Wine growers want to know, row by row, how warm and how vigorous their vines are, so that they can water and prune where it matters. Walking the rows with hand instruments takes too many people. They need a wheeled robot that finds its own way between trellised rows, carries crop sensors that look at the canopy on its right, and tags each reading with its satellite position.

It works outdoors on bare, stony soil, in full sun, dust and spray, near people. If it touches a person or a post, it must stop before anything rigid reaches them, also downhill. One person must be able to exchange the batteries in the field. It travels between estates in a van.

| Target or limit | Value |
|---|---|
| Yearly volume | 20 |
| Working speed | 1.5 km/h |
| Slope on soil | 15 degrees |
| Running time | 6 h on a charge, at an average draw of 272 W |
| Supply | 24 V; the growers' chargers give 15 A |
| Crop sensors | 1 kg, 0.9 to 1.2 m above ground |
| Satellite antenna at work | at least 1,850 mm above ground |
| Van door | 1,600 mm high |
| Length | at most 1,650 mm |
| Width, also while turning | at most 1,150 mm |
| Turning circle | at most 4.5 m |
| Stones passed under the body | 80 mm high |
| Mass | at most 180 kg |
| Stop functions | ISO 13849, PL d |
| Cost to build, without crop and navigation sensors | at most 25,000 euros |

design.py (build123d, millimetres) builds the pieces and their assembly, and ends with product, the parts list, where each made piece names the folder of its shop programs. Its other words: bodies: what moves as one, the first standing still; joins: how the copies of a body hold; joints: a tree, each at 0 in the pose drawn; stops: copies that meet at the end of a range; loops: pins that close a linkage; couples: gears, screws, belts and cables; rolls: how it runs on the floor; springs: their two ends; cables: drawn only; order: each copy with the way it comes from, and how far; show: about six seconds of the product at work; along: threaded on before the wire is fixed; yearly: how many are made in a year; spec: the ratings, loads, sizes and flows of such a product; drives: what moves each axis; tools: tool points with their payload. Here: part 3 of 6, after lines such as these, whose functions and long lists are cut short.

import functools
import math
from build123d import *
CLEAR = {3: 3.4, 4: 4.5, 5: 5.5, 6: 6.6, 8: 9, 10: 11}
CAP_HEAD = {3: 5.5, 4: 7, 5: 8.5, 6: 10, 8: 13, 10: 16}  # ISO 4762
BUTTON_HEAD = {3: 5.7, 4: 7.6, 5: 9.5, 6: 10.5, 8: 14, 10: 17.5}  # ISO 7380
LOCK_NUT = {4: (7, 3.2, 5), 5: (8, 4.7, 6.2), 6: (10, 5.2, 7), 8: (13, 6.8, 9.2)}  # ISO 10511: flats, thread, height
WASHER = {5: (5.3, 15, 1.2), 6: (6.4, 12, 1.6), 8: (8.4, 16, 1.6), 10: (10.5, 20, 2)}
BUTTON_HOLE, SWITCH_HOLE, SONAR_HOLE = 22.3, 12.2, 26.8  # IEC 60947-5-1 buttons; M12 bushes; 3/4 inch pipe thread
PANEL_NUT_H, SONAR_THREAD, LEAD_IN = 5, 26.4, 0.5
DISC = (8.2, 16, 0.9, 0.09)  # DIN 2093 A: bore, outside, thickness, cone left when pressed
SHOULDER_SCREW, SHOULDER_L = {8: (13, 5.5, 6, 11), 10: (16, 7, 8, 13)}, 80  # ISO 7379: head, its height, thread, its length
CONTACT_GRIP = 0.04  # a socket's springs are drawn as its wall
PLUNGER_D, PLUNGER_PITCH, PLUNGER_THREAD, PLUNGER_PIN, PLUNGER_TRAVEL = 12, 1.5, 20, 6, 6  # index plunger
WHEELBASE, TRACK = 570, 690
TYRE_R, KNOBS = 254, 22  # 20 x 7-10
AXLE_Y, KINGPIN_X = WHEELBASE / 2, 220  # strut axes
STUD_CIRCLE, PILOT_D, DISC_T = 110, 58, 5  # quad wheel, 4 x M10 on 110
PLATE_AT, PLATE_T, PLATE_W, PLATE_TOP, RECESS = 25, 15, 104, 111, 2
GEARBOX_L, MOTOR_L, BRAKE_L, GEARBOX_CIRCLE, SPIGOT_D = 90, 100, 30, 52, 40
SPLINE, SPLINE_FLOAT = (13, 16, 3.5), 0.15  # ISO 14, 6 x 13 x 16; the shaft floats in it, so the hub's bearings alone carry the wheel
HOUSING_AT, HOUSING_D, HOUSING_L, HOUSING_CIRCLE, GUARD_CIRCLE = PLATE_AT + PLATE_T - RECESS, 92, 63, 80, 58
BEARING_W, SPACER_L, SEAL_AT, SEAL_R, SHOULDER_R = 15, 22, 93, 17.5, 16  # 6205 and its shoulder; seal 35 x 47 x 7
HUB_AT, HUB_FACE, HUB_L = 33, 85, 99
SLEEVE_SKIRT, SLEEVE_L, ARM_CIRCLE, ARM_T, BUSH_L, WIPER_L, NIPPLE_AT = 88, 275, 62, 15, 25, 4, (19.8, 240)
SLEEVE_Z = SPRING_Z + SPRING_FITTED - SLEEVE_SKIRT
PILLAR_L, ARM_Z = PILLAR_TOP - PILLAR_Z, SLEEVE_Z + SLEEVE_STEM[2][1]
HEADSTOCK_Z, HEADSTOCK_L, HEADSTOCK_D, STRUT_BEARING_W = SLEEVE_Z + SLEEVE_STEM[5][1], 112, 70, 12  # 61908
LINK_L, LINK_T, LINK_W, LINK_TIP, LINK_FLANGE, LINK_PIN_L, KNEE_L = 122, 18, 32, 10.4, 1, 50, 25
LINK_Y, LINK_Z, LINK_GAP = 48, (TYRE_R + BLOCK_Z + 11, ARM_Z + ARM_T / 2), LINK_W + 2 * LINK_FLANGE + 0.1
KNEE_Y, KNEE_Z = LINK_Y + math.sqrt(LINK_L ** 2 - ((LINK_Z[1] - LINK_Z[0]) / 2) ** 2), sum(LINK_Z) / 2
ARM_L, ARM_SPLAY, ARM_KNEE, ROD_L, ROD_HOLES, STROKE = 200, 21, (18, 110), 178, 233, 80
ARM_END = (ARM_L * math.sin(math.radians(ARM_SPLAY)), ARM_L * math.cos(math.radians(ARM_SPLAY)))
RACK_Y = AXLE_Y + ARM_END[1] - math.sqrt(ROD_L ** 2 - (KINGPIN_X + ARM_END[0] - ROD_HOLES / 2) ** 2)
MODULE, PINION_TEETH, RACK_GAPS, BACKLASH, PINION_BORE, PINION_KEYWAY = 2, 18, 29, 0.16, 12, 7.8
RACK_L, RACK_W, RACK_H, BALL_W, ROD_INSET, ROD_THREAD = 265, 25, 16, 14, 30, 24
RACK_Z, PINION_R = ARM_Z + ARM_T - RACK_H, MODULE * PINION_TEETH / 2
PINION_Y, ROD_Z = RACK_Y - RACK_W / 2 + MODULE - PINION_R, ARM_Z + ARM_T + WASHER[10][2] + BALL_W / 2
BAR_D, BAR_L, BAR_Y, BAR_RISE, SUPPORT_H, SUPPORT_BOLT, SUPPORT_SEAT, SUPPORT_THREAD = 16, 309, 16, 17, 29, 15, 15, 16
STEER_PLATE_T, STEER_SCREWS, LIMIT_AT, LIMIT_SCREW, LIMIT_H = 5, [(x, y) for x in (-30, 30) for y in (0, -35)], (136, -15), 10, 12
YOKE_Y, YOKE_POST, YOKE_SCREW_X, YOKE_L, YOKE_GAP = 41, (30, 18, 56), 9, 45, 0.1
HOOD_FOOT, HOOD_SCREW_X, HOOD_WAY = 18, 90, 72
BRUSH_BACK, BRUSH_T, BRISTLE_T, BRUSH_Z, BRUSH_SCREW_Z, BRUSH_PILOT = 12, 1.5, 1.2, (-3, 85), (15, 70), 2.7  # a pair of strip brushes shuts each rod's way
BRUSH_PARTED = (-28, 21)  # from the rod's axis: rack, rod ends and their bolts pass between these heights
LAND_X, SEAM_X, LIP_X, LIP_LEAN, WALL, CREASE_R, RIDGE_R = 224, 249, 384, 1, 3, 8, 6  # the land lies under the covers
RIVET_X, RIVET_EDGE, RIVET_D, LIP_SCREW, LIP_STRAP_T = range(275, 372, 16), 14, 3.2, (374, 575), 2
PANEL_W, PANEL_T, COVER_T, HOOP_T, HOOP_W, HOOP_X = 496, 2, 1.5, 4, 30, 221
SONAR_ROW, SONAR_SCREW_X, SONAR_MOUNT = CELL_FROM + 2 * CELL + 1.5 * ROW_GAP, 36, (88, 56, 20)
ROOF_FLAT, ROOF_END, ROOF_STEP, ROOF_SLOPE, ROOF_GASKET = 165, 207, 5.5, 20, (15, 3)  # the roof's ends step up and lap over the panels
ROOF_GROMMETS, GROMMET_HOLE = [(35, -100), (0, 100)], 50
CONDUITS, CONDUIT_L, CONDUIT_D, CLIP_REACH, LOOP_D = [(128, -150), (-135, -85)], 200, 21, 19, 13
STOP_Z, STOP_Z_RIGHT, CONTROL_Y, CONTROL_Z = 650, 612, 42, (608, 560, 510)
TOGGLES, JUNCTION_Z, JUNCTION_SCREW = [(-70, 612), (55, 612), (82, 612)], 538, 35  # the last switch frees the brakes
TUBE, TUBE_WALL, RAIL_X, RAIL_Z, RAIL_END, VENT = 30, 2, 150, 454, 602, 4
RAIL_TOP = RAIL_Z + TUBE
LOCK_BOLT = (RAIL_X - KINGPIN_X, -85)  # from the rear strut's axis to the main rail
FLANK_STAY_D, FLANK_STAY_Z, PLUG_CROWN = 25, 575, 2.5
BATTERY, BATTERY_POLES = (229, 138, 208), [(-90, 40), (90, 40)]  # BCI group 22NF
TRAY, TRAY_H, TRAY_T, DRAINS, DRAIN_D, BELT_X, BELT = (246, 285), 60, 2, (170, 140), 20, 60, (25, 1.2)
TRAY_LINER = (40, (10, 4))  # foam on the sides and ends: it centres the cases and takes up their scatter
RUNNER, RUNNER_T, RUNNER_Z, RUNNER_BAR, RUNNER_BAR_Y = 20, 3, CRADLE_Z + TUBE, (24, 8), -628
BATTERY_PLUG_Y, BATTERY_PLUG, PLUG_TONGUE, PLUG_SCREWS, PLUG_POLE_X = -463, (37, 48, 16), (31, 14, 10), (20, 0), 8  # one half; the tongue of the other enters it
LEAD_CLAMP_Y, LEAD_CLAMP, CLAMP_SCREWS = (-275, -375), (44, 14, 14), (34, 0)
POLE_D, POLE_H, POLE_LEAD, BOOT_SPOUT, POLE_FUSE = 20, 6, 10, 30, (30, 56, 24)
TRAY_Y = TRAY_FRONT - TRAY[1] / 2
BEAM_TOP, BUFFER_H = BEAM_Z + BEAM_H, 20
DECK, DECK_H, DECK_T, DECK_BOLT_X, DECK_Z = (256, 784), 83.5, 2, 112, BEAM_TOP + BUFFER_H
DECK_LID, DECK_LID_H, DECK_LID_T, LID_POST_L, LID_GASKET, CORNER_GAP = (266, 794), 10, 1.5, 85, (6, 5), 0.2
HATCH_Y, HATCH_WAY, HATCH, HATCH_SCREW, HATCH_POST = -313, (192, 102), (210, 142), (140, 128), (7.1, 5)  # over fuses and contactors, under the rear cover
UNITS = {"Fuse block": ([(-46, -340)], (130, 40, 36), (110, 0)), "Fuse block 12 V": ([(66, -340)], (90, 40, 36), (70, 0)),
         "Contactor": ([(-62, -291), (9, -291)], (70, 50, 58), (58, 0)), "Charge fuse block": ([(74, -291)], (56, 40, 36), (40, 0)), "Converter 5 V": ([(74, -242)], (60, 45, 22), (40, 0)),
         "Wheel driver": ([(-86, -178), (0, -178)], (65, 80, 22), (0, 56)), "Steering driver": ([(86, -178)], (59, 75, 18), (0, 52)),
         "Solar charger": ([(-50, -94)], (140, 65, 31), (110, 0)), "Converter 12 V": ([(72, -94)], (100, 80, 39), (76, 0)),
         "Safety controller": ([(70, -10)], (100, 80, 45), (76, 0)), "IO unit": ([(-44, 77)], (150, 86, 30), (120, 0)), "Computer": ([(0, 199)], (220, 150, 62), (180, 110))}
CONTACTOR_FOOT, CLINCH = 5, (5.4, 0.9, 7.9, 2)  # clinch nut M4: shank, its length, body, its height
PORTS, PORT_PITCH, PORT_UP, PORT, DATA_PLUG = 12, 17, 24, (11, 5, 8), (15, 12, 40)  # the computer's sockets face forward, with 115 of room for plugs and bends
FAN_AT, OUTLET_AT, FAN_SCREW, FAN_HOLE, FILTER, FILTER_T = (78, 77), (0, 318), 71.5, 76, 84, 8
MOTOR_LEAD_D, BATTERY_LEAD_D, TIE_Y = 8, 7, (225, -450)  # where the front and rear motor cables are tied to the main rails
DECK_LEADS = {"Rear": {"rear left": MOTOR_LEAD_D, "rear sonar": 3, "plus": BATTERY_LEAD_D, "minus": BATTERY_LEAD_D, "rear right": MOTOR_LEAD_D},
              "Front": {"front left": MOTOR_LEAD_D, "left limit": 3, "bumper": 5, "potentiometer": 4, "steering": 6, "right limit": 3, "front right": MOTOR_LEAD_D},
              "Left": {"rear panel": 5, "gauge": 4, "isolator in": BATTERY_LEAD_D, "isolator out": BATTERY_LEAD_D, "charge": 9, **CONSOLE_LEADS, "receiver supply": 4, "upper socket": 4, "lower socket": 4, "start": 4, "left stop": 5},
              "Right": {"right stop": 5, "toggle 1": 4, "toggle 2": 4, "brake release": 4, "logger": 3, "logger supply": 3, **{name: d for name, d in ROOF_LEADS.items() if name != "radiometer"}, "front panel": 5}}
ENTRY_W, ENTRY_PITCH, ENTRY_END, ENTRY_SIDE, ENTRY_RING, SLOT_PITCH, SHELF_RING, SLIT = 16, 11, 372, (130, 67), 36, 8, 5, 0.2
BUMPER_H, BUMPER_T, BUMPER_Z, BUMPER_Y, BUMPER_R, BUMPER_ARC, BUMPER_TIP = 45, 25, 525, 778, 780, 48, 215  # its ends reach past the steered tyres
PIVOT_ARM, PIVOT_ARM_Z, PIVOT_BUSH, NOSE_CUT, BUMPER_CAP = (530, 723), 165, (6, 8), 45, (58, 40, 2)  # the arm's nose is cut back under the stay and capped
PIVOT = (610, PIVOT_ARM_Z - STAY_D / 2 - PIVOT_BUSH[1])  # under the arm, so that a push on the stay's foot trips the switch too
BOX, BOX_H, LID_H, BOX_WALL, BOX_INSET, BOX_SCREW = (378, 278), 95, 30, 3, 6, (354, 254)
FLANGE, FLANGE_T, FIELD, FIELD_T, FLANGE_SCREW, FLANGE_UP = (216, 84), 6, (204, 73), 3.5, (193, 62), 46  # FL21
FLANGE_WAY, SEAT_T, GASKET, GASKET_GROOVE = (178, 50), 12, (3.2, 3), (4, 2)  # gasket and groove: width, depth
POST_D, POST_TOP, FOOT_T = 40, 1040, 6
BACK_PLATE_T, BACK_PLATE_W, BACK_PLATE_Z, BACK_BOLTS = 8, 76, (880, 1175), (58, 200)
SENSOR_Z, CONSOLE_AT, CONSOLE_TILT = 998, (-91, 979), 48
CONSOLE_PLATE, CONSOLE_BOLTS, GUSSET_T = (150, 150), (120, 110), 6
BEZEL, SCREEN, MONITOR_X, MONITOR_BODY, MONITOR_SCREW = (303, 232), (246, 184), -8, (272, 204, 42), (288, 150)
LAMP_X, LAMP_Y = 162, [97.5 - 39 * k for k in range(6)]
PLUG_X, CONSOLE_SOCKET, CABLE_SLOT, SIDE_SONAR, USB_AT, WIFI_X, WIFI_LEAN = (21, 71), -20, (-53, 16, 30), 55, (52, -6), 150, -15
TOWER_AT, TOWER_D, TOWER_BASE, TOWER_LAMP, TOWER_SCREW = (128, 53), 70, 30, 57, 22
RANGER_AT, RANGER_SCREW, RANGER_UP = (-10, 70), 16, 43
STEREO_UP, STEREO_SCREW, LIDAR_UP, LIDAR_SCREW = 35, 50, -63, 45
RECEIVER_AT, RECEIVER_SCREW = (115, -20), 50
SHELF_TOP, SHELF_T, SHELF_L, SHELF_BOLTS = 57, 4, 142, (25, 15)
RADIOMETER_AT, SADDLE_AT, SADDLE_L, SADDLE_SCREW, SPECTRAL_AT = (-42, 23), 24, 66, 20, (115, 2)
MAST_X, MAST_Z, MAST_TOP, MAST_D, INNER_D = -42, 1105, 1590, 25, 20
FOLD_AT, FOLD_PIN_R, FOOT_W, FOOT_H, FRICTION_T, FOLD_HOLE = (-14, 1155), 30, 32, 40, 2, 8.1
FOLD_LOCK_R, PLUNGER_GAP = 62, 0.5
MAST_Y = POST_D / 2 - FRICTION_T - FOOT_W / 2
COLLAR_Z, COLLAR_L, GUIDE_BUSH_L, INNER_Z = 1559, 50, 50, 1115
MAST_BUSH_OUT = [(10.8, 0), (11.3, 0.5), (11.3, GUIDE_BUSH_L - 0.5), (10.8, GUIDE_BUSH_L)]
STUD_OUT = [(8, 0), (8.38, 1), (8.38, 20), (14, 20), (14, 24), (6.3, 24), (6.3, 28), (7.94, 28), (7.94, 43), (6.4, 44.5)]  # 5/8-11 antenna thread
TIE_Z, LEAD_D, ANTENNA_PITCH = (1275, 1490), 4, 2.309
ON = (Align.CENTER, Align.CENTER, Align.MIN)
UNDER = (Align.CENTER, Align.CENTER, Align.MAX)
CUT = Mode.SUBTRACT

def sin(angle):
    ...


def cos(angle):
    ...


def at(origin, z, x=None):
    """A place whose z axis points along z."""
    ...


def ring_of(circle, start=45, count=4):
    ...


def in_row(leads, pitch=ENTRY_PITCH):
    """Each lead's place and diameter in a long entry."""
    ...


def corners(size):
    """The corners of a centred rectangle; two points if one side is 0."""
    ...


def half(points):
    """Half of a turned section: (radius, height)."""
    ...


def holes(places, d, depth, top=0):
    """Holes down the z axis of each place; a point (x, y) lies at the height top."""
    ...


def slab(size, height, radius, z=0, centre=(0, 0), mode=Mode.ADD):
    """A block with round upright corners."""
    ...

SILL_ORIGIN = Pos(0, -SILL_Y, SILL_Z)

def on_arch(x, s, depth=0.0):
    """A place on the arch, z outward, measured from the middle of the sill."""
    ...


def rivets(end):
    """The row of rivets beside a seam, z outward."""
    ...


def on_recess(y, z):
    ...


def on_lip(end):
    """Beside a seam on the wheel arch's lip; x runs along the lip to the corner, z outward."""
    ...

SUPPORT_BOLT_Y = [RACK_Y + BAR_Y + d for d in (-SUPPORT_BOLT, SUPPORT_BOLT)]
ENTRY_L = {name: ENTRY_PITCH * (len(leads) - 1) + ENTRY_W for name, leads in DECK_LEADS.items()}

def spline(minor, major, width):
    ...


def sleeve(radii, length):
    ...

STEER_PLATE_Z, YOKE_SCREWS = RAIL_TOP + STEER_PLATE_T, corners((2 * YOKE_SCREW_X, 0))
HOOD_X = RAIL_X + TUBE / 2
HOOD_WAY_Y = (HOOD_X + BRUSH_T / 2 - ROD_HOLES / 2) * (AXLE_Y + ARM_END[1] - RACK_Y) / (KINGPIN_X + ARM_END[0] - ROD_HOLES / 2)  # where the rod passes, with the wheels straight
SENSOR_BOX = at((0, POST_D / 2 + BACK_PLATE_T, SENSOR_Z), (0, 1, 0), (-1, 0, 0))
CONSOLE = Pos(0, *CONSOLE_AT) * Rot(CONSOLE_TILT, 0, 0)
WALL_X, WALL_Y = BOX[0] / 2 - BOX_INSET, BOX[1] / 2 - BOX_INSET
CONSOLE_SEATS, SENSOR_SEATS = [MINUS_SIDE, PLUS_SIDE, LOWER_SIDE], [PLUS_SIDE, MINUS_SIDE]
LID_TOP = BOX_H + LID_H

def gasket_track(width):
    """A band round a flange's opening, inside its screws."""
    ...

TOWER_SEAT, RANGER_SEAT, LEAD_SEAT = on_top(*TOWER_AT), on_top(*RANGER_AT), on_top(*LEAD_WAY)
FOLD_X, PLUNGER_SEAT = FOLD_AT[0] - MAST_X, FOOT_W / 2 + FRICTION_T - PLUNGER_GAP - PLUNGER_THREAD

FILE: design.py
def make_mast_bush():
    with BuildPart() as bush:
        revolve(half(MAST_BUSH_OUT + [(INNER_D / 2 + 0.05, GUIDE_BUSH_L), (INNER_D / 2 + 0.05, 0)]), Axis.Z)
    return bush.part


def make_antenna_stud():
    with BuildPart() as stud:
        revolve(half([(0, 0), *STUD_OUT, (0, STUD_OUT[-1][1])]), Axis.Z)
    return stud.part


# ---- Bought parts
def round_part(points):
    with BuildPart() as part:
        revolve(half(points), Axis.Z)
    return part.part


def race(inner, outer, width, bore_edge=0, rim_edge=0):
    """A bearing ring or bush, with the edges of its bore or its rim broken."""
    side = lambda r, c: [(r + c, 0), (r, abs(c)), (r, width - abs(c)), (r + c, width)] if c else [(r, 0), (r, width)]
    return round_part(side(outer, -rim_edge) + side(inner, bore_edge)[::-1])


def socket_screw(d, length, head, key, top):
    with BuildPart() as screw:
        revolve(half([(0, -length), (d / 2 - 0.5, -length), (d / 2, 0.5 - length), *head, (0, top)]), Axis.Z)
        with BuildSketch(Plane.XY.offset(top)):
            RegularPolygon(key / 2, 6, major_radius=False)
        extrude(amount=-0.4 * d, mode=CUT)
    return screw.part


@functools.cache
def cap_screw(d, length):
    r = CAP_HEAD[d] / 2
    return socket_screw(d, length, [(d / 2, 0), (r, 0), (r, 0.9 * d), (0.9 * r, d)], 0.8 * d, d)


@functools.cache
def button_screw(d, length):
    r, h = BUTTON_HEAD[d] / 2, 0.55 * d
    return socket_screw(d, length, [(d / 2, 0), (r, 0), (r, 0.15 * h), (0.88 * r, 0.45 * h), (0.68 * r, 0.78 * h), (0.44 * r, h)], 0.6 * d, h)


def shoulder_screw(d, shoulder=SHOULDER_L):
    head, height, thread, length = SHOULDER_SCREW[d]
    return socket_screw(thread, shoulder + length, [(thread / 2, -shoulder), (d / 2 - 0.02, -shoulder), (d / 2 - 0.02, 0), (head / 2, 0), (head / 2, height)], thread / 2 + 1, height)


def sunk_screw(d, length):
    return socket_screw(d, length, [(d / 2, -0.62 * d), (1.12 * d, 0)], 0.6 * d, 0)


def make_tapping_screw():
    return round_part([(0, -9.5), (0.35, -9.5), (1.75, -6.7), (1.75, 0), (3.3, 0), (3.3, 1.7), (2.25, 2.9), (0, 2.9)])


def make_clinch_nut():
    shank, deep, body, height = CLINCH
    return round_part([(2, -deep), (shank / 2, -deep), (shank / 2, 0), (body / 2, 0), (body / 2, height), (2, height)])


def make_grease_nipple():
    with BuildPart() as nipple:
        revolve(half([(0, -5.5), (2.4, -5.5), (3, -4.9), (3, 3), (2.45, 4.4), (2.45, 5.8), (3.25, 6.8), (3.25, 7.9), (1.6, 10.5), (0, 10.5)]), Axis.Z)
        with BuildSketch():
            RegularPolygon(3.5, 6, major_radius=False, rotation=30)
        extrude(amount=3)
        holes([(0, 0)], 2.5, 8.5, 3)
    return nipple.part


def hex_nut(d, flats, height, crown=()):
    with BuildPart() as nut:
        with BuildSketch():
            RegularPolygon(flats / 2, 6, major_radius=False)
            Circle(d / 2, mode=CUT)
        extrude(amount=height)
        if crown:
            revolve(half(crown), Axis.Z)
    return nut.part


@functools.cache
def lock_nut(d):
    flats, thread, height = LOCK_NUT[d]
    return hex_nut(d, flats, thread, [(d / 2, thread), (0.47 * flats, thread), (0.4 * flats, height), (d / 2, height)])


def make_wheel_nut():
    return hex_nut(10, 16, 8, [(5, 8), (7.6, 8), (7.6, 12.4), (6.6, 16.2), (3.8, 19), (0, 20), (0, 12), (5, 12)])


def make_wing_screw():
    with BuildPart() as screw:
        Cone(6, 4.8, 7.8, align=ON)
        with BuildSketch(Plane.XZ):
            Polygon((-5, 2), (5, 2), (15, 12), (12, 15), (4, 7.8), (-4, 7.8), (-12, 15), (-15, 12), align=None)
        extrude(amount=1.2, both=True)
        Cylinder(3, 12, align=UNDER)
    return screw.part


def flanged_bush(length):
    """8 x 10, from under its flange."""
    return round_part([(4.02, LINK_FLANGE), (7.5, LINK_FLANGE), (7.5, 0), (5, 0), (5, LINK_FLANGE - length + 0.4), (4.6, LINK_FLANGE - length), (4.02, LINK_FLANGE - length)])


def make_plunger_body():
    with BuildPart() as body:
        add(hex_nut(PLUNGER_PIN + 0.06, 14, 7))
        revolve(half([(PLUNGER_PIN / 2 + 0.03, 0), (PLUNGER_D / 2, 0), (PLUNGER_D / 2, 1 - PLUNGER_THREAD), (PLUNGER_D / 2 - 1, -PLUNGER_THREAD), (PLUNGER_PIN / 2 + 0.03, -PLUNGER_THREAD)]), Axis.Z)
    return body.part


def make_plunger_pin():
    r, tip = PLUNGER_PIN / 2 - 0.02, -PLUNGER_THREAD - PLUNGER_TRAVEL
    return round_part([(0, tip), (r - 0.5, tip), (r, tip + 0.5), (r, 7.3), (7.7, 7.3), (8, 15), (12.5, 22), (12.5, 25), (8, 30), (0, 31.3)])


def washer(d):
    return sleeve((WASHER[d][0] / 2, WASHER[d][1] / 2), WASHER[d][2])


def make_disc_spring():
    """Pressed by three quarters of its cone."""
    bore, outside, t, cone = DISC
    return round_part([(outside / 2, 0), (outside / 2, t), (bore / 2, t + cone), (bore / 2, cone)])


def dowel(d, length):
    return round_part([(0, 0), (0.4 * d, 0), (d / 2, 0.1 * d), (d / 2, length - 0.1 * d), (0.4 * d, length), (0, length)])


def threaded_rod(d, length):
    return round_part([(0, 0), (d / 2, 0), (d / 2, -length), (0, -length)])

def circlip(inner, t, lug, back, hole, wide, gap):
    """DIN 471, sprung into its groove."""
    apart = (gap + wide) / 2
    with BuildPart() as clip:
        with BuildSketch() as flat:
            with Locations((0, 0.2 * back)):
                Circle(inner + 0.8 * back)
            with Locations((-apart, -0.6 * inner), (apart, -0.6 * inner)):
                Rectangle(wide, inner + lug, align=(Align.CENTER, Align.MAX))
            Circle(inner + lug, mode=Mode.INTERSECT)
            Circle(inner, mode=CUT)
            Rectangle(gap, inner + 2 * lug, align=(Align.CENTER, Align.MAX), mode=CUT)
            fillet(flat.vertices(), 0.15 * back)
            with Locations((0, -math.sqrt((inner + lug - hole) ** 2 - apart ** 2))), GridLocations(2 * apart, 0, 2, 1):
                Circle(hole / 2, mode=CUT)
        extrude(amount=t)
    return clip.part


def bore_clip(outer, t, lug, back, hole, gap):
    """DIN 472, sprung into its groove."""
    reach, apart = outer - lug + hole, gap / 2 + hole
    with BuildPart() as clip:
        with BuildSketch():
            Circle(outer)
            with Locations((0, -0.2 * back)):
                Circle(outer - 0.8 * back, mode=CUT)
            with Locations((0, lug - outer + 1)):
                Rectangle(gap + 4 * hole, lug + 1, align=(Align.CENTER, Align.MAX))
            Circle(outer, mode=Mode.INTERSECT)
            Rectangle(gap, 2 * outer, align=(Align.CENTER, Align.MAX), mode=CUT)
            with Locations((0, -math.sqrt(reach ** 2 - apart ** 2))), GridLocations(2 * apart, 0, 2, 1):
                Circle(hole / 2, mode=CUT)
        extrude(amount=t)
    return clip.part


def key(width, length, edge=0.3):
    """DIN 6885 A."""
    with BuildPart() as part:
        with BuildSketch():
            SlotOverall(length, width)
        extrude(amount=width)
        if edge:
            chamfer(part.edges().filter_by(Plane.XY), edge)
    return part.part


def make_rivet():
    r, grip = RIVET_D / 2, 2 * WALL + 0.1
    return round_part([(0, 1.2), (2, 1), (3.2, 0.4), (3.2, 0.03), (r, 0.03), (r, -grip), (2.3, -grip - 1.2), (1.7, -grip - 3.2), (0, -grip - 3.2)])


def make_grip_ring():
    with BuildPart() as ring:
        Torus(INNER_D / 2 + 1, 1)
    return ring.part


def pierce(leads, t, ways):
    """A hole that grips each lead (place, diameter), and a slit from it to the rim."""
    for ((x, y), d), way in zip(leads, ways):
        holes([(x, y)], d, t + 5, 2.5)
        with Locations(at((x, y, 2.5), (0, 0, 1), way)):
            Box(GROMMET_HOLE / 2, SLIT, t + 5, align=(Align.MIN, Align.CENTER, Align.MAX), mode=CUT)


def grommet(t, hole, leads):
    """Split rubber, 2% over its hole."""
    r, lip = 1.02 * hole / 2, min(2.4, hole / 9)
    with BuildPart() as entry:
        revolve(half([(0, 2.5), (r + lip / 2, 2.5), (r + lip, 0), (r, 0), (r, -t), (r + lip, -t), (r + lip / 2, -t - 2.5), (0, -t - 2.5)]), Axis.Z)
        pierce(leads, t, [(x, y, 0) if x or y else (0, -1, 0) for (x, y), _ in leads])
    return entry.part


def slot_seal(t, width, length, leads):
    with BuildPart() as seal:
        for lip, z, height in ((0, -t, t), (3, 0, 1.5), (3, -t - 1.5, 1.5)):
            with BuildSketch(Plane.XY.offset(z)):
                SlotOverall(length + lip, width + lip)
            extrude(amount=height)
        pierce(leads, t, [(0, -1, 0)] * len(leads))
    return seal.part


def deck_entry(name):
    return slot_seal(DECK_T, ENTRY_W, ENTRY_L[name], in_row(DECK_LEADS[name]).values())


def foam_frame(size):
    with BuildPart() as gasket:
        for grow, mode in ((LID_GASKET[0], Mode.ADD), (-LID_GASKET[0], CUT)):
            slab([side + grow for side in size], LID_GASKET[1], 3 + grow / 3, mode=mode)
    return gasket.part


def make_lid_gasket():
    return foam_frame([side - DECK_T for side in DECK])


def make_hatch_gasket():
    return foam_frame([side + LID_GASKET[0] + 2 for side in HATCH_WAY])


def make_roof_gasket():
    with BuildPart() as gasket:
        Box(PANEL_W, *ROOF_GASKET, align=UNDER)
    return gasket.part


def make_lid_post():
    with BuildPart() as post:
        with BuildSketch():
            RegularPolygon(5, 6, major_radius=False)
        extrude(amount=LID_POST_L)
        Cylinder(3, 9, align=UNDER)
        holes([(0, 0)], 6, 12, LID_POST_L)
    return post.part


def make_filter():
    with BuildPart() as frame:
        slab((FILTER, FILTER), FILTER_T, 5)
        with GridLocations(0, 8, 1, 8):
            Box(60, 5.5, FILTER_T, align=ON, mode=CUT)
        holes(corners((FAN_SCREW, FAN_SCREW)), CLEAR[4], FILTER_T, FILTER_T)
    return frame.part


def make_flange_gasket():
    with BuildPart() as gasket:
        extrude(gasket_track(GASKET[0]), GASKET[1])
    return gasket.part


FRAME_LEAD = TUBE / 2 + MOTOR_LEAD_D / 2 + 0.4


def make_frame_tie():
    """Round a frame tube and the motor cable on its +x side."""
    with BuildPart() as tie:
        with BuildSketch():
            RectangleRounded(TUBE + 2.4, TUBE + 2.4, 1.5 * TUBE_WALL + 1.2)
            with Locations((FRAME_LEAD, 0)):
                Circle(MOTOR_LEAD_D / 2 + 1.4)
                Circle(MOTOR_LEAD_D / 2 + 0.2, mode=CUT)
            RectangleRounded(TUBE, TUBE, 1.5 * TUBE_WALL, mode=CUT)
        extrude(amount=2.4, both=True)
    return tie.part


def make_conduit():
    r, ribs = CONDUIT_D / 2, CONDUIT_L // 5
    return round_part([(r - 3, -CONDUIT_L / 2), *((r - dr, 5 * k + dz - CONDUIT_L / 2) for k in range(ribs) for dr, dz in ((1.8, 0), (0, 1.2), (0, 3.8))), (r - 1.8, CONDUIT_L / 2), (r - 3, CONDUIT_L / 2)])


def make_conduit_clip():
    r = CONDUIT_D / 2
    with BuildPart() as clip:
        with BuildSketch(Plane.YZ):
            with Locations((CLIP_REACH, r + 1)):
                Circle(r + 1)
            with Locations((-6, 0)):
                Rectangle(CLIP_REACH + 6, 2, align=Align.MIN)
            with Locations((CLIP_REACH, r + 1)):
                Circle(r, mode=CUT)
        extrude(amount=6, both=True)
        holes([(0, 0)], CLEAR[4], 2, 2)
    return clip.part


# Wheel: z runs outward from the tyre's middle
TYRE_WALL = [(70, 139), (78, 157), (83, 186), (79, 209), (66, 227), (38, 239.5), (0, 243)]
WALL_RIBS = [(75.2, 150), (81.6, 173)]  # rim guard and a ring on the side wall
KNOB_ROWS = [(0, 243, 0, 38, 33, 0), (41, 237.5, 14, 28, 33, 0.5), (70, 221.5, 46, 20, 29, 0)]  # place, radius, lean, width, length, phase


def make_tyre():
    side = [(r, z) for z, r in TYRE_WALL]
    outside = side + [(r, -z) for r, z in side[-2::-1]]
    inside = [(r - 8 * (r - 139) / 104, z * 0.88) for r, z in outside]
    with BuildPart() as tyre:
        with BuildSketch(Plane.XZ):
            with BuildLine():
                Spline(*outside)
                Spline(*inside)
                for s in (1, -1):
                    Polyline((139, s * 70), (127, s * 70), (127, s * 58), (139, s * 61.6))
            make_face()
            with Locations(*[(r, s * z) for z, r in WALL_RIBS for s in (1, -1)]):
                Rectangle(3, 3.6)
        revolve(axis=Axis.Z)
        knobs = []
        for z, r, lean, width, length, phase in KNOB_ROWS:
            with BuildSketch(mode=Mode.PRIVATE) as block:  # an H
                Rectangle(length, width)
                with GridLocations(0, width, 1, 2):
                    Rectangle(length / 3.5, width / 2, mode=CUT)
            knob = Solid.extrude(block.sketch.face().moved(Pos(0, 0, -3)), (0, 0, 14 if z == 0 else 11.5))
            for s in {1, -1} if z else {1}:
                one = knob.moved(at((r, 0, s * z), (cos(lean), 0, s * sin(lean)), (0, 1, 0)))
                one = one if z else one.intersect(Solid.make_cylinder(TYRE_R, 100, Plane.XY.offset(-50))).solid()
                knobs += [one.moved(Rot(0, 0, (k + phase) * 360 / KNOBS)) for k in range(KNOBS)]
        add(knobs)
    return tyre.part


DISC_AT = HUB_AT + HUB_FACE - (TRACK / 2 - KINGPIN_X)


def make_rim():
    face = DISC_AT + DISC_T
    with BuildPart() as rim:
        with BuildSketch(Plane.XZ):
            Polygon((PILOT_D / 2, DISC_AT + 1), (PILOT_D / 2 + 1, DISC_AT), (96, DISC_AT), (108, DISC_AT - 12), (110, -34), (124, -46), (124, -73), (131, -77), (138, -76), (138, -70), (127, -70), (127, -44), (113, -32),
                    (113, 32), (127, 44), (127, 70), (138, 70), (138, 76), (131, 77), (124, 73), (124, 46), (110, 34), (108, face + 14), (94, face), (PILOT_D / 2, face), align=None)
            fillet([v for v in vertices() if (round(v.X), round(v.Y)) in ((124, 46), (110, 34), (108, face + 14), (94, face))], 9)
            fillet([v for v in vertices() if (round(v.X), abs(round(v.Y))) in ((124, 73), (138, 76))], 3)
        revolve(axis=Axis.Z)
        holes(ring_of(STUD_CIRCLE), 10.5, DISC_T, face)
        with Locations(at((108.5, 0, 24), (-0.6, 0, 0.8), (0, 1, 0))):
            Cylinder(4, 26, align=ON)  # valve
    return rim.part


# Gearmotor: z = 0 is the mounting face
def make_wheel_gearbox():
    with BuildPart() as case:
        revolve(half([(8.55, 5), (19.5, 5), (19.98, 4.5), (19.98, 0), (31, 0), (31, -22), (30.4, -22), (30.4, -78), (31, -78), (31, -GEARBOX_L), (0, -GEARBOX_L), (0, -30), (8.55, -30)]), Axis.Z)
        holes(ring_of(GEARBOX_CIRCLE, 0), 5, 11)
    return case.part


def make_wheel_motor():
    return round_part([(0, 0), (31.5, 0), (31.5, -10), (30.8, -10), (30.8, 16 - MOTOR_L), (31.5, 16 - MOTOR_L), (31.5, -MOTOR_L), (0, -MOTOR_L)])


def make_wheel_brake():
    with BuildPart() as brake:
        revolve(half([(0, 0), (30, 0), (30, -18), (26, -18), (26, 2 - BRAKE_L), (24, -BRAKE_L), (0, -BRAKE_L)]), Axis.Z)
        with Locations(at((28, 0, -9), (1, 0, 0))):
            Cylinder(8, 12, align=ON)  # plug for motor, brake and encoder
    return brake.part


def make_wheel_shaft():
    collar = HUB_AT - PLATE_AT - 0.5
    with BuildPart() as shaft:
        extrude(spline(*[size - SPLINE_FLOAT for size in SPLINE]), 39)
        revolve(half([(0, 0), (9, 0), (9, 36), (6, 39), (0, 39)]), Axis.Z, mode=Mode.INTERSECT)
        revolve(half([(0, -29.9), (8.5, -29.9), (8.5, collar), (0, collar)]), Axis.Z)
    return shaft.part


# Steering gearmotor: z = 0 is the mounting face
SHAFT_RISE, WORM_BOX_H = RACK_Z - RAIL_TOP, 52
PINION_KEY = at((PINION_BORE / 2 - 2.5, 0, SHAFT_RISE + RACK_H / 2), (1, 0, 0))


def make_steering_motor():
    with BuildPart() as case:
        slab((80, 88), WORM_BOX_H, 14, -WORM_BOX_H, (0, -6))
        with Locations(at((24, -50, -31), (0, -1, 0))):
            Cylinder(29, 115, align=ON)
        Cylinder(11.95, 4, align=ON)
        holes([(0, 0)], 16.1, WORM_BOX_H + 4, 4)
        holes(STEER_SCREWS, 6, 14)
        holes([at((x, 0, -WORM_BOX_H), (0, 0, -1)) for x in (-20, 20)], 4, 10)
    return case.part


def make_steering_shaft():
    with BuildPart() as shaft:
        top = SHAFT_RISE + RACK_H - 0.5
        revolve(half([(3, 1 - WORM_BOX_H), (8, 1 - WORM_BOX_H), (8, SHAFT_RISE), (5.99, SHAFT_RISE), (5.99, top), (2.5, top), (2.5, top - 14), (0, top - 14), (0, 12 - WORM_BOX_H), (3, 12 - WORM_BOX_H)]), Axis.Z)
        with Locations(PINION_KEY):
            add(key(4, 14, 0), mode=CUT)
    return shaft.part


def make_potentiometer():
    with BuildPart() as case:
        slab((52, 24), 3, 8)
        Cylinder(11.5, 24, align=ON)
        holes([(0, 0)], 6.1, 12, 12)
        holes(corners((40, 0)), CLEAR[4], 3, 3)
    return case.part


def make_limit_sensor():
    with BuildPart() as sensor:
        slab((32, 12), LIMIT_H, 2)
        with BuildSketch():
            with GridLocations(2 * LIMIT_SCREW, 0, 2, 1):
                SlotCenterToCenter(6, CLEAR[3])  # set to trip 2 mm before the hard stop
        extrude(amount=LIMIT_H, mode=CUT)
    return sensor.part


def make_rack_brush():
    """Built from the rod's axis; x runs to its back, y up. The bristles bend round rack and rod, and are drawn parted over the whole way of both."""
    reach, rod_up = HOOD_WAY / 2, ROD_Z - STEER_PLATE_Z
    with BuildPart() as brush:
        with Locations((0, sum(BRUSH_Z) / 2 - rod_up)):
            Box(reach, BRUSH_Z[1] - BRUSH_Z[0], BRISTLE_T, align=(Align.MIN, Align.CENTER, Align.CENTER))
            with Locations((reach + BRUSH_BACK / 2, 0)):
                Box(BRUSH_BACK, BRUSH_Z[1] - BRUSH_Z[0], BRUSH_T)
        with Locations((0, sum(BRUSH_PARTED) / 2)):
            Box(reach, BRUSH_PARTED[1] - BRUSH_PARTED[0], BRUSH_T, align=(Align.MIN, Align.CENTER, Align.CENTER), mode=CUT)
        holes([(reach + BRUSH_BACK / 2, z - rod_up) for z in BRUSH_SCREW_Z], 4, BRUSH_T, BRUSH_T / 2)
    return brush.part


def make_rod_end():
    """ISO 12240-4, M10: the ball's bore runs along z, the stud along x."""
    with BuildPart() as eye:
        Cylinder(14, 10.5)
        fillet(eye.edges().filter_by(GeomType.CIRCLE), 1.5)
        with Locations(at((12, 0, 0), (1, 0, 0))):
            Cylinder(5, 36, align=ON)
        Sphere(9.555, mode=CUT)
    return eye.part


def make_rod_end_ball():
    with BuildPart() as ball:
        Sphere(9.525)
        Box(20, 20, BALL_W, mode=Mode.INTERSECT)
        Cylinder(5, BALL_W, mode=CUT)
    return ball.part


# Electrics under the shell
def make_battery():
    with BuildPart() as battery:
        slab((BATTERY[0] - 4, BATTERY[1] - 4), BATTERY[2] - 25, 8)
        slab(BATTERY[:2], 25, 8, BATTERY[2] - 25)
        fillet(battery.edges().group_by(Axis.Z)[0] + battery.edges().group_by(Axis.Z)[-1], 3)
        with Locations(*[(x, y, BATTERY[2]) for x, y in BATTERY_POLES]):
            Cylinder(POLE_D / 2, POLE_H, align=ON)
        holes(BATTERY_POLES, 8, 12, BATTERY[2] + POLE_H)
        with BuildSketch(Plane.YZ):  # carrying handle
            with Locations((0, BATTERY[2])):
                RectangleRounded(110, 56, 14)
                RectangleRounded(96, 44, 8, mode=CUT)
        extrude(amount=11, both=True)
    return battery.part


def make_battery_strap():
    """Round the tray and both batteries."""
    (width, t), top = BELT, TRAY_T + BATTERY[2]
    side = [(TRAY[1] / 2, 0), (TRAY[1] / 2, TRAY_H + 1), (BATTERY[1], top - 26), (BATTERY[1], top)]
    with BuildPart() as strap:
        with BuildSketch(Plane.YZ):
            inside = Polygon(*side, *[(-y, z) for y, z in side[::-1]], align=None)
            offset(amount=t)
            add(inside, mode=CUT)
        extrude(amount=width / 2, both=True)
        slab((width + 8, 10), 40, 2, 110, (0, -TRAY[1] / 2 - 3.5))  # cam buckle
    return strap.part


def make_tray_liner():
    height, foam = TRAY_LINER
    with BuildPart() as liner:
        slab([side - 2 * TRAY_T for side in TRAY], height, 2)
        slab([side - 2 * (TRAY_T + t) for side, t in zip(TRAY, foam)], height, 2, mode=CUT)
    return liner.part


def make_pole_boot():
    """Over a pole and its cable lug; the lead leaves along y."""
    with BuildPart() as boot:
        Cylinder(POLE_D / 2 + 3, 2 * POLE_LEAD, align=ON)
        fillet(boot.edges().group_by(Axis.Z)[-1], 3)
        with Locations(at((0, 0, POLE_LEAD), (0, 1, 0))):
            Cylinder(BATTERY_LEAD_D / 2 + 2, BOOT_SPOUT, align=ON)
        holes([at((0, BOOT_SPOUT, POLE_LEAD), (0, 1, 0))], BATTERY_LEAD_D, BOOT_SPOUT)
        holes([Rot(180, 0, 0)], POLE_D - 0.4, 2 * POLE_LEAD - 3)
    return boot.part


def make_main_fuse():
    """Its own screw holds it on the plus pole, under its cover; the lead leaves along y."""
    with BuildPart() as fuse:
        slab(POLE_FUSE[:2], POLE_FUSE[2] - 0.5, 6, 0.5, (0, (POLE_FUSE[1] - POLE_FUSE[0]) / 2))
        chamfer(fuse.edges().group_by(Axis.Z)[-1], 2)
        holes([Rot(180, 0, 0)], POLE_D + 1, POLE_H)
        with Locations((0, 0, POLE_H)):
            Cylinder(4, 10, align=UNDER)
    return fuse.part


def make_battery_plug():
    """The drawer's half."""
    with BuildPart() as plug:
        slab(BATTERY_PLUG[:2], BATTERY_PLUG[2], 2)
        with Locations((0, (PLUG_TONGUE[1] - BATTERY_PLUG[1]) / 2, BATTERY_PLUG[2] / 2)):
            Box(*PLUG_TONGUE[:2], PLUG_TONGUE[2] - CONTACT_GRIP, mode=CUT)
        screwed_from_behind(PLUG_SCREWS)
    return plug.part


def make_supply_plug():
    """The robot's half, built from the mating face. It hangs on its leads and is pulled off by hand."""
    width, length, height = BATTERY_PLUG[0], BATTERY_PLUG[1] - PLUG_TONGUE[1], BATTERY_PLUG[2]
    with BuildPart() as plug:
        slab((width, length), height, 2, centre=(0, -length / 2))
        with Locations((0, PLUG_TONGUE[1] / 2, height / 2)):
            Box(*PLUG_TONGUE)
        slab((width, 6), 22, 2, height, (0, -length / 2))  # pull tab
    return plug.part


def make_lead_clamp():
    with BuildPart() as clamp:
        slab(LEAD_CLAMP[:2], LEAD_CLAMP[2], 3)
        holes([at((x, LEAD_CLAMP[1] / 2, BATTERY_PLUG[2] / 2), (0, 1, 0)) for x in (-PLUG_POLE_X, PLUG_POLE_X)], BATTERY_LEAD_D, LEAD_CLAMP[1])
        screwed_from_behind(CLAMP_SCREWS)
    return clamp.part


def deck_unit(name, fins=0, strips=(), studs=0):
    """A cased unit, screwed down from below, with cooling fins, terminal strips (side, length) or power studs on top."""
    _, (length, width, height), spacing = UNITS[name]
    with BuildPart() as unit:
        slab((length, width), height - 8, 3)
        with Locations((0, 0, height - 8)):
            if fins:
                with GridLocations((length - 12) / (fins - 1), 0, fins, 1):
                    Box(2.5, width - 34, 8, align=ON)
            for side, run in strips:
                with Locations((0, side * (width / 2 - 7))):
                    Box(run, 10, 8, align=ON)
            if studs:
                with GridLocations(studs, 0, 2, 1):
                    Cylinder(5, 8, align=ON)
        holes([at((x, y, 0), (0, 0, -1)) for x, y in corners(spacing)], 4, 9)
    return unit.part


PORT_SEATS = [at((PORT_PITCH * (k - (PORTS - 1) / 2), UNITS["Computer"][1][1] / 2, PORT_UP), (0, 1, 0)) for k in range(PORTS)]


def make_computer():
    with BuildPart() as computer:
        add(deck_unit("Computer", fins=22))
        with Locations(*PORT_SEATS):
            Box(PORT[0], PORT[1] - CONTACT_GRIP, PORT[2], align=UNDER, mode=CUT)
    return computer.part


def make_computer_plug():  # USB, network, video and supply plugs are drawn alike
    with BuildPart() as plug:
        slab(DATA_PLUG[:2], DATA_PLUG[2] - 10, 2)
        Cylinder(4, DATA_PLUG[2], align=ON)
        Box(*PORT, align=UNDER)
    return plug.part


def make_contactor():
    """Its foot is screwed down from above."""
    _, (length, width, height), spacing = UNITS["Contactor"]
    with BuildPart() as contactor:
        slab((length, width), CONTACTOR_FOOT, 3)
        slab((spacing[0] - 10, width), height - 8, 3)
        with Locations((0, 0, height - 8)), GridLocations(36, 0, 2, 1):
            Cylinder(5, 8, align=ON)
        holes(corners(spacing), CLEAR[4], CONTACTOR_FOOT, CONTACTOR_FOOT)
    return contactor.part


def make_fan():
    with BuildPart() as fan:
        slab((80, 80), 25, 5)
        holes([(0, 0)], FAN_HOLE, 25, 25)
        Cylinder(16, 24, align=ON)
        with PolarLocations(0, 4):
            Box(39, 3, 2, align=(Align.MIN, Align.CENTER, Align.MIN))
        with Locations((0, 0, 14)), PolarLocations(25, 7):
            Box(23, 20, 1.2, rotation=(40, 0, 0))
        holes(corners((FAN_SCREW, FAN_SCREW)), 4, 25, 25)
    return fan.part


# Panel devices: z = 0 is the panel's front
def panel_device(front, barrel=11, depth=36, plate=None):
    with BuildPart() as device:
        revolve(half([(0, -depth), (barrel - 1, -depth), (barrel - 1, -16), (barrel, -16), (barrel, 0), *front, (0, front[-1][1])]), Axis.Z)
        if plate:
            slab(plate[:2], plate[2], 3)
    return device.part


@functools.cache
def make_lamp():
    return panel_device([(14.5, 0), (14.5, 9), (13, 12), (8, 13.5)])


def make_mode_switch():
    return panel_device([(13, 0), (13, 6), (11, 6), (11, 16), (9, 18)])


def make_stop_body():
    return panel_device([(11, 0.8), (14.5, 0.8), (14.5, 12), (8, 12), (8, 20)], depth=47)


def make_gable_plate():
    with BuildPart() as plate:
        with BuildSketch():
            Polygon((0, -40), (42, 11), (0, 37), (-42, 11), align=None)
            fillet(vertices(), 3)
            Circle(BUTTON_HOLE / 2, mode=CUT)
        extrude(amount=0.8)
    return plate.part


def make_stop_head():
    return round_part([(0, 20), (12, 20), (15, 24), (15, 34), (12, 38), (0, 39)])


def make_isolator():
    with BuildPart() as switch:
        add(panel_device([(15, 0), (15, 16)], plate=(40, 40, 7)))
        slab((9, 36), 14, 3, 16)
    return switch.part


def make_battery_gauge():
    with BuildPart() as gauge:
        add(panel_device([(11, 1)], plate=(42, 32, 6)))
        slab((32, 20), 1, 1, 5, mode=CUT)
    return gauge.part


def make_panel_socket():
    with BuildPart() as socket:
        add(panel_device([(10, 0.5), (10, 14), (8, 14), (8, 6)], depth=20, plate=(33, 33, 3)))
        with Locations(*[(x, y, 3) for x, y in corners((25, 25))]):
            Cylinder(2.6, 1.6, align=ON)
    return socket.part


def make_cable_plug():
    return round_part([(10, 5), (13.5, 5), (13.5, 20), (11, 22), (11, 38), (12, 38), (12, 46), (8, 50), (0, 50), (0, 14), (10, 14)])


def make_socket_cap():
    return round_part([(10, 5), (13.5, 5), (13.5, 17), (12, 19), (0, 19), (0, 14), (10, 14)])


def make_toggle():
    return panel_device([(8, 0), (8, 3), (5, 7), (2.5, 10), (3, 22)], barrel=6, depth=26)


def make_sonar():
    with BuildPart() as sonar:
        revolve(half([(0, -17), (SONAR_THREAD / 2, -17), (SONAR_THREAD / 2, 0), (17, 0), (17, 15), (15, 15), (9, 9), (0, 9)]), Axis.Z)
        with BuildSketch():
            RegularPolygon(17.5, 6, major_radius=False)
        extrude(amount=6)
    return sonar.part


def make_junction_box():
    with BuildPart() as box:
        slab((100, 80), 50, 5)
        fillet(box.edges().group_by(Axis.Z)[-1], 2)
        slab((26, 24), 1.5, 2, 48.5, (-16, 16), CUT)
        holes([at((x, 0, 0), (0, 0, -1)) for x in (-JUNCTION_SCREW, JUNCTION_SCREW)], 4, 9)
    return box.part


def make_wifi_aerial():
    with BuildPart() as aerial:
        add(panel_device([(8, 0), (8, 4), (5.5, 4), (5.5, 20)], barrel=6, depth=18))
        with Locations((0, 0, 20)):
            Sphere(7)
        with Locations(Pos(0, 0, 20) * Rot(WIFI_LEAN, 0, 0)):
            Cone(5, 3.5, 105, align=ON)
    return aerial.part


# Screen and sensors: z = 0 is the mounting face
def make_monitor():
    with BuildPart() as monitor:
        slab(BEZEL, 7, 3)
        chamfer(monitor.edges().group_by(Axis.Z)[-1], 1)
        slab(MONITOR_BODY[:2], MONITOR_BODY[2], 3, -MONITOR_BODY[2])
        slab(SCREEN, 3, 1, 4, mode=CUT)
        with Locations((75, -BEZEL[1] / 2 + 12, 7)), GridLocations(13, 0, 6, 1):
            Box(8, 7, 0.8, align=ON)  # keys
        holes([at((x, y, 0), (0, 0, -1)) for x, y in corners(MONITOR_SCREW)], 3, 6)
    return monitor.part


def make_screen_glass():
    with BuildPart() as glass:
        slab((SCREEN[0] - 2.4, SCREEN[1] - 2.4), 1.5, 1, 4)
    return glass.part


def screwed_from_behind(spacing):
    holes([at((x, y, 0), (0, 0, -1)) for x, y in corners(spacing)], 4, 9)


def make_tower_base():
    with BuildPart() as base:
        revolve(half([(0, 0), (31, 0), (31, 8), (TOWER_D / 2, 12), (TOWER_D / 2, TOWER_BASE), (0, TOWER_BASE)]), Axis.Z)
        screwed_from_behind((2 * TOWER_SCREW, 0))
    return base.part


@functools.cache
def make_tower_lamp():
    r = TOWER_D / 2
    return round_part([(0, 0), (r, 0), (r, 9), (r - 1, 10), (r - 1, TOWER_LAMP - 2), (r, TOWER_LAMP - 1), (r, TOWER_LAMP), (0, TOWER_LAMP)])


def make_tower_buzzer():
    r = TOWER_D / 2
    with BuildPart() as buzzer:
        revolve(half([(0, 0), (r, 0), (r, 9), (r - 1.5, 10), (r - 1.5, 54), (r, 55), (r, 61), (r - 4, 65), (0, 66)]), Axis.Z)
        with Locations((0, 0, 32)), PolarLocations(r - 1.5, 12):
            Box(2, 3, 36, mode=CUT)
    return buzzer.part


def make_range_camera():
    """y points back."""
    with BuildPart() as camera:
        slab((50, 36), 12, 6)
        with BuildSketch(Plane.XZ.offset(-24)):
            with Locations((0, RANGER_UP)):
                RectangleRounded(82, 74, 14)
        extrude(amount=68)
        with Locations((0, 24, RANGER_UP)), GridLocations(11, 0, 6, 1):
            Box(4, 12, 90, mode=CUT)  # cooling ribs
        screwed_from_behind((2 * RANGER_SCREW, 0))
    return camera.part


def make_range_window():
    with BuildPart() as window:
        with BuildSketch(Plane.XZ.offset(44)):
            with Locations((0, RANGER_UP)):
                RectangleRounded(68, 60, 10)
        extrude(amount=1.5)
    return window.part


def make_stereo_camera():
    with BuildPart() as camera:
        slab((157, 36), 46, 5)
        holes(corners((120, 0)), 18, 4, 46)
        screwed_from_behind((2 * STEREO_SCREW, 0))
    return camera.part


def make_lidar():
    with BuildPart() as lidar:
        slab((124, 72), 38, 5)
        chamfer(lidar.edges().group_by(Axis.Z)[-1], 3)
        slab((106, 52), 2, 3, 36, mode=CUT)
        screwed_from_behind((2 * LIDAR_SCREW, 0))
    return lidar.part


def make_receiver():
    with BuildPart() as receiver:
        slab((80, 140), 47, 6)
        screwed_from_behind((0, 2 * RECEIVER_SCREW))
    return receiver.part


def make_radiometer():
    return round_part([(0, -40), (11.5, -40), (11.5, 0), (16, 0), (16, 66), (14, 66), (14, 30), (0, 30)])


def make_radiometer_hood():
    return round_part([(16, 60), (18, 60), (18, 86), (16, 90), (11, 90), (11, 66), (16, 66)])


def make_spectral_camera():
    with BuildPart() as camera:
        slab((44, 48), 36, 5)
        with Locations(at((22, 0, 18), (1, 0, 0))):
            Cylinder(13, 10, align=ON)
        holes([at((32, 0, 18), (1, 0, 0))], 18, 3)
        screwed_from_behind((0, 24))
    return camera.part


def make_antenna():
    with BuildPart() as antenna:
        revolve(half([(7.94, 0), (18, 0), (20, 6), (31, 6), (33, 8), (33, 28), (29, 33), (16, 36), (0, 36), (0, 22), (7.94, 22)]), Axis.Z)
        with Locations(at((0, -32, 18), (0, -1, 0))):
            Cylinder(4, 14, align=ON)  # SMA socket
    return antenna.part


def make_cable_tie():
    r = MAST_D / 2
    with BuildPart() as tie:
        with BuildSketch():
            Circle(r + 1.2)
            with Locations((0, -r - LEAD_D / 2 - 0.4)):
                Circle(LEAD_D / 2 + 1.6)
                Circle(LEAD_D / 2 + 0.3, mode=CUT)
            Circle(r, mode=CUT)
        extrude(amount=4.8)
    return tie.part


def make_bar_plug():
    with BuildPart() as plug:
        slab((BUMPER_H, BUMPER_T), 3, 1.5 * TUBE_WALL)
        bore = (BUMPER_H - 2 * TUBE_WALL, BUMPER_T - 2 * TUBE_WALL)
        slab([side - 2 for side in bore], 12, 2, -12)
        for z in (-11, -7.5, -4):
            slab([side + 1 for side in bore], 1.2, 2, z)  # ribs
    return plug.part


def round_plug(bore, head):
    ribs = [p for z in (-9, -6, -3) for p in ((bore / 2 - 1, z - 1), (0.515 * bore, z + 1), (bore / 2 - 1, z + 1))]
    return round_part([(0, -10), *ribs, (bore / 2 - 1, 0), (head / 2, 0), (head / 2 - 1, 2), (0, PLUG_CROWN)])


def make_buffer():
    with BuildPart() as buffer:
        Cylinder(10, BUFFER_H, align=ON)
        holes([Pos(0, 0, BUFFER_H), Rot(180, 0, 0)], 6, 8)
    return buffer.part


# ---- Places
def up(z):
    return Pos(0, 0, z)


def spread(place, spots, z=0, turn=Rot()):
    return [place * Pos(*p, z) * turn for p in spots]


OVER, ABOUT, LOCK_TURN = Rot(180, 0, 0), Rot(0, 0, 180), Rot(0, 0, 90)
WHEELS = [("front right", 1, 1), ("front left", -1, 1), ("rear right", 1, -1), ("rear left", -1, -1)]
STRUTS = [Pos(s * KINGPIN_X, e * AXLE_Y) * Rot(0, 0, 90 - 90 * s) for _, s, e in WHEELS]
AXLES = [strut * at((0, 0, TYRE_R), (1, 0, 0), (0, 0, 1)) for strut in STRUTS]
GEARMOTORS = [axle * up(PLATE_AT) for axle in AXLES]
TAILS = [p * up(-GEARBOX_L - MOTOR_L) * Rot(0, 0, 90 * s * (e < 0)) for p, (_, s, e) in zip(GEARMOTORS, WHEELS)]  # the rear plugs point back, under the battery drawer
FRAME_TIES = [at((s * RAIL_X, TIE_Y[e < 0], RAIL_Z + TUBE / 2), (0, 1, 0), (-s * e, 0, 0)) for _, s, e in WHEELS]
KINGPINS = [Pos(s * KINGPIN_X, e * AXLE_Y) for _, s, e in WHEELS]
SLEEVES = [kingpin * up(SLEEVE_Z) * Rot(0, 0, 90 * e) for kingpin, (_, _, e) in zip(KINGPINS, WHEELS)]  # the nipples point to the robot's ends
LINKS = [kingpin * at((0, LINK_Y, z), (s * side, 0, 0), (0, KNEE_Y - LINK_Y, KNEE_Z - z)) for kingpin, (_, s, _) in zip(KINGPINS, WHEELS) for z, side in zip(LINK_Z, (-1, 1))]
KNEES = [kingpin * at((0, KNEE_Y, KNEE_Z), (s, 0, 0)) for kingpin, (_, s, _) in zip(KINGPINS, WHEELS)]
ARMS = [Pos(s * KINGPIN_X, e * AXLE_Y, ARM_Z + ARM_T * (s < 0)) * Rot(0, 90 - 90 * s, 0) for _, s, e in WHEELS]
LOCKS = [Pos(s * (KINGPIN_X + LOCK_BOLT[0]), LOCK_BOLT[1] - AXLE_Y) for s in (1, -1)]
HUB_BEARINGS = [axle * up(HOUSING_AT + z) for axle in AXLES for z in (0, BEARING_W + SPACER_L)]
STRUT_BEARINGS = [strut * up(HEADSTOCK_Z + z) for strut in STRUTS for z in (0, HEADSTOCK_L - STRUT_BEARING_W)]

ROD_INNER = [(s * ROD_HOLES / 2, RACK_Y, ROD_Z) for s in (1, -1)]
ROD_OUTER = [(s * (KINGPIN_X + ARM_END[0]), AXLE_Y + ARM_END[1], ROD_Z) for s in (1, -1)]
RODS = [at(a, (0, 0, 1), Vector(b) - Vector(a)) for a, b in zip(ROD_INNER, ROD_OUTER)]
ROD_ENDS = [place for rod in RODS for place in (rod, rod * Pos(ROD_L, 0) * ABOUT)]
WORM_BOX, RACK = Pos(0, PINION_Y, RAIL_TOP), Pos(0, RACK_Y, RACK_Z)
SUPPORT_BOLTS = [(x, y) for x in (RAIL_X, -RAIL_X) for y in SUPPORT_BOLT_Y]
SUPPORTS = [Pos(0, RACK_Y + BAR_Y, STEER_PLATE_Z) * turn * Pos(RAIL_X, 0) for turn in (Rot(), ABOUT)]
YOKE, YOKE_AXIS = Pos(0, RACK_Y + YOKE_Y, STEER_PLATE_Z), at((0, RACK_Y, RACK_Z + RACK_H / 2), (0, 1, 0))
HOOD = Pos(0, RACK_Y, STEER_PLATE_Z)
BRUSHES = [at((s * (HOOD_X + BRUSH_T / 2), RACK_Y + HOOD_WAY_Y, ROD_Z), (e, 0, 0), (0, e, 0)) for s in (1, -1) for e in (1, -1)]
DRAWER, DECK_TOP, LID_UNDER = Pos(0, TRAY_Y, RUNNER_Z + RUNNER_T), up(DECK_Z + DECK_T), DECK_Z + DECK_T + LID_POST_L
BATTERIES = [DRAWER * turn * Pos(0, BATTERY[1] / 2, TRAY_T) for turn in (Rot(), ABOUT)]
*BOOTS, PLUS_POLE = [battery * Pos(x, y, BATTERY[2]) * ABOUT for battery in BATTERIES for x, y in BATTERY_POLES]  # y points to the other battery
MAIN_FUSE = PLUS_POLE * ABOUT
PLUG_FACE = Pos(0, BATTERY_PLUG_Y - BATTERY_PLUG[1] / 2, RUNNER_Z + RUNNER_T)
HATCH_SEAT = Pos(0, HATCH_Y, LID_UNDER + HATCH_POST[1])
COMPUTER = DECK_TOP * Pos(*UNITS["Computer"][0][0])
HALVES = [Rot(), ABOUT]  # right side and rear cover; left side and front cover
FLANK_STAYS = [turn * at((RAIL_X + TUBE / 2, 0, FLANK_STAY_Z), (1, 0, 0)) for turn in HALVES]
COVERS = [turn * SILL_ORIGIN for turn in HALVES]
SONAR_PAD = SILL_ORIGIN * on_arch(0, SONAR_ROW)
CONSOLE_LID, SENSOR_LID = CONSOLE * up(LID_TOP), SENSOR_BOX * up(LID_TOP)
FLANGES = [CONSOLE * seat for seat in CONSOLE_SEATS] + [SENSOR_BOX * seat for seat in SENSOR_SEATS]
BOX_BOLTS = spread(CONSOLE, corners(CONSOLE_BOLTS), BOX_WALL) + spread(SENSOR_BOX, corners(BACK_BOLTS), BOX_WALL)
SLOT = FLANGES[2] * Pos(CABLE_SLOT[0], 0, FIELD_T) * LOCK_TURN
SHELF = Pos(WALL_X + FIELD_T, POST_D / 2 + BACK_PLATE_T + FLANGE_UP, SENSOR_Z + SHELF_TOP)
RADIOMETER = SHELF * at((SADDLE_AT + SADDLE_L, *RADIOMETER_AT), (1, 0, 0))
TOWER, RANGER, MAST = SENSOR_BOX * TOWER_SEAT, SENSOR_BOX * RANGER_SEAT, Pos(MAST_X, MAST_Y)
FOLD = at((FOLD_AT[0], POST_D / 2, FOLD_AT[1]), (0, 1, 0))
FOLD_HEAD, FOLD_STACK = FOLD * up(-FRICTION_T - FOOT_W - WASHER[8][2]), FOLD * up(BACK_PLATE_T + WASHER[8][2])
BUMPER_PIVOT = at((0, *PIVOT), (1, 0, 0), (0, 1, 0))
BUMPER_NOSE = at((0, PIVOT_ARM[1], PIVOT_ARM_Z), (0, cos(NOSE_CUT), -sin(NOSE_CUT)))
BUMPER_END = Vector(BUMPER_R * sin(BUMPER_ARC / 2) + BUMPER_TIP * cos(BUMPER_ARC / 2), BUMPER_Y + BUMPER_R * (cos(BUMPER_ARC / 2) - 1) - BUMPER_TIP * sin(BUMPER_ARC / 2), BUMPER_Z)
BAR_PLUGS = [at((s * BUMPER_END.X, BUMPER_END.Y, BUMPER_Z), (s * cos(BUMPER_ARC / 2), -sin(BUMPER_ARC / 2), 0), (0, 0, 1)) for s in (1, -1)]
RIVETS = [turn * p for turn in HALVES for end in (-1, 1) for p in rivets(end)]
LIPS = [turn * on_lip(end) for turn in HALVES for end in (-1, 1)]
PLUNGER = MAST * at((FOLD_X - FOLD_LOCK_R, PLUNGER_SEAT, FOLD_AT[1]), (0, -1, 0))

left_control = lambda column, row: ABOUT * on_recess(column * CONTROL_Y, CONTROL_Z[row])
STOPS = [on_recess(0, STOP_Z_RIGHT), ABOUT * on_recess(0, STOP_Z)]
LAMPS = spread(CONSOLE_LID, [(LAMP_X, y) for y in LAMP_Y])
FLANK_SOCKETS = [left_control(-1, 1), left_control(-1, 2), left_control(1, 2)]
HEAD_SOCKETS = [FLANGES[1] * Pos(CONSOLE_SOCKET, 0, FIELD_T), *spread(FLANGES[2], [(x, 0) for x in PLUG_X], FIELD_T), FLANGES[3] * Pos(*USB_AT, FIELD_T)]
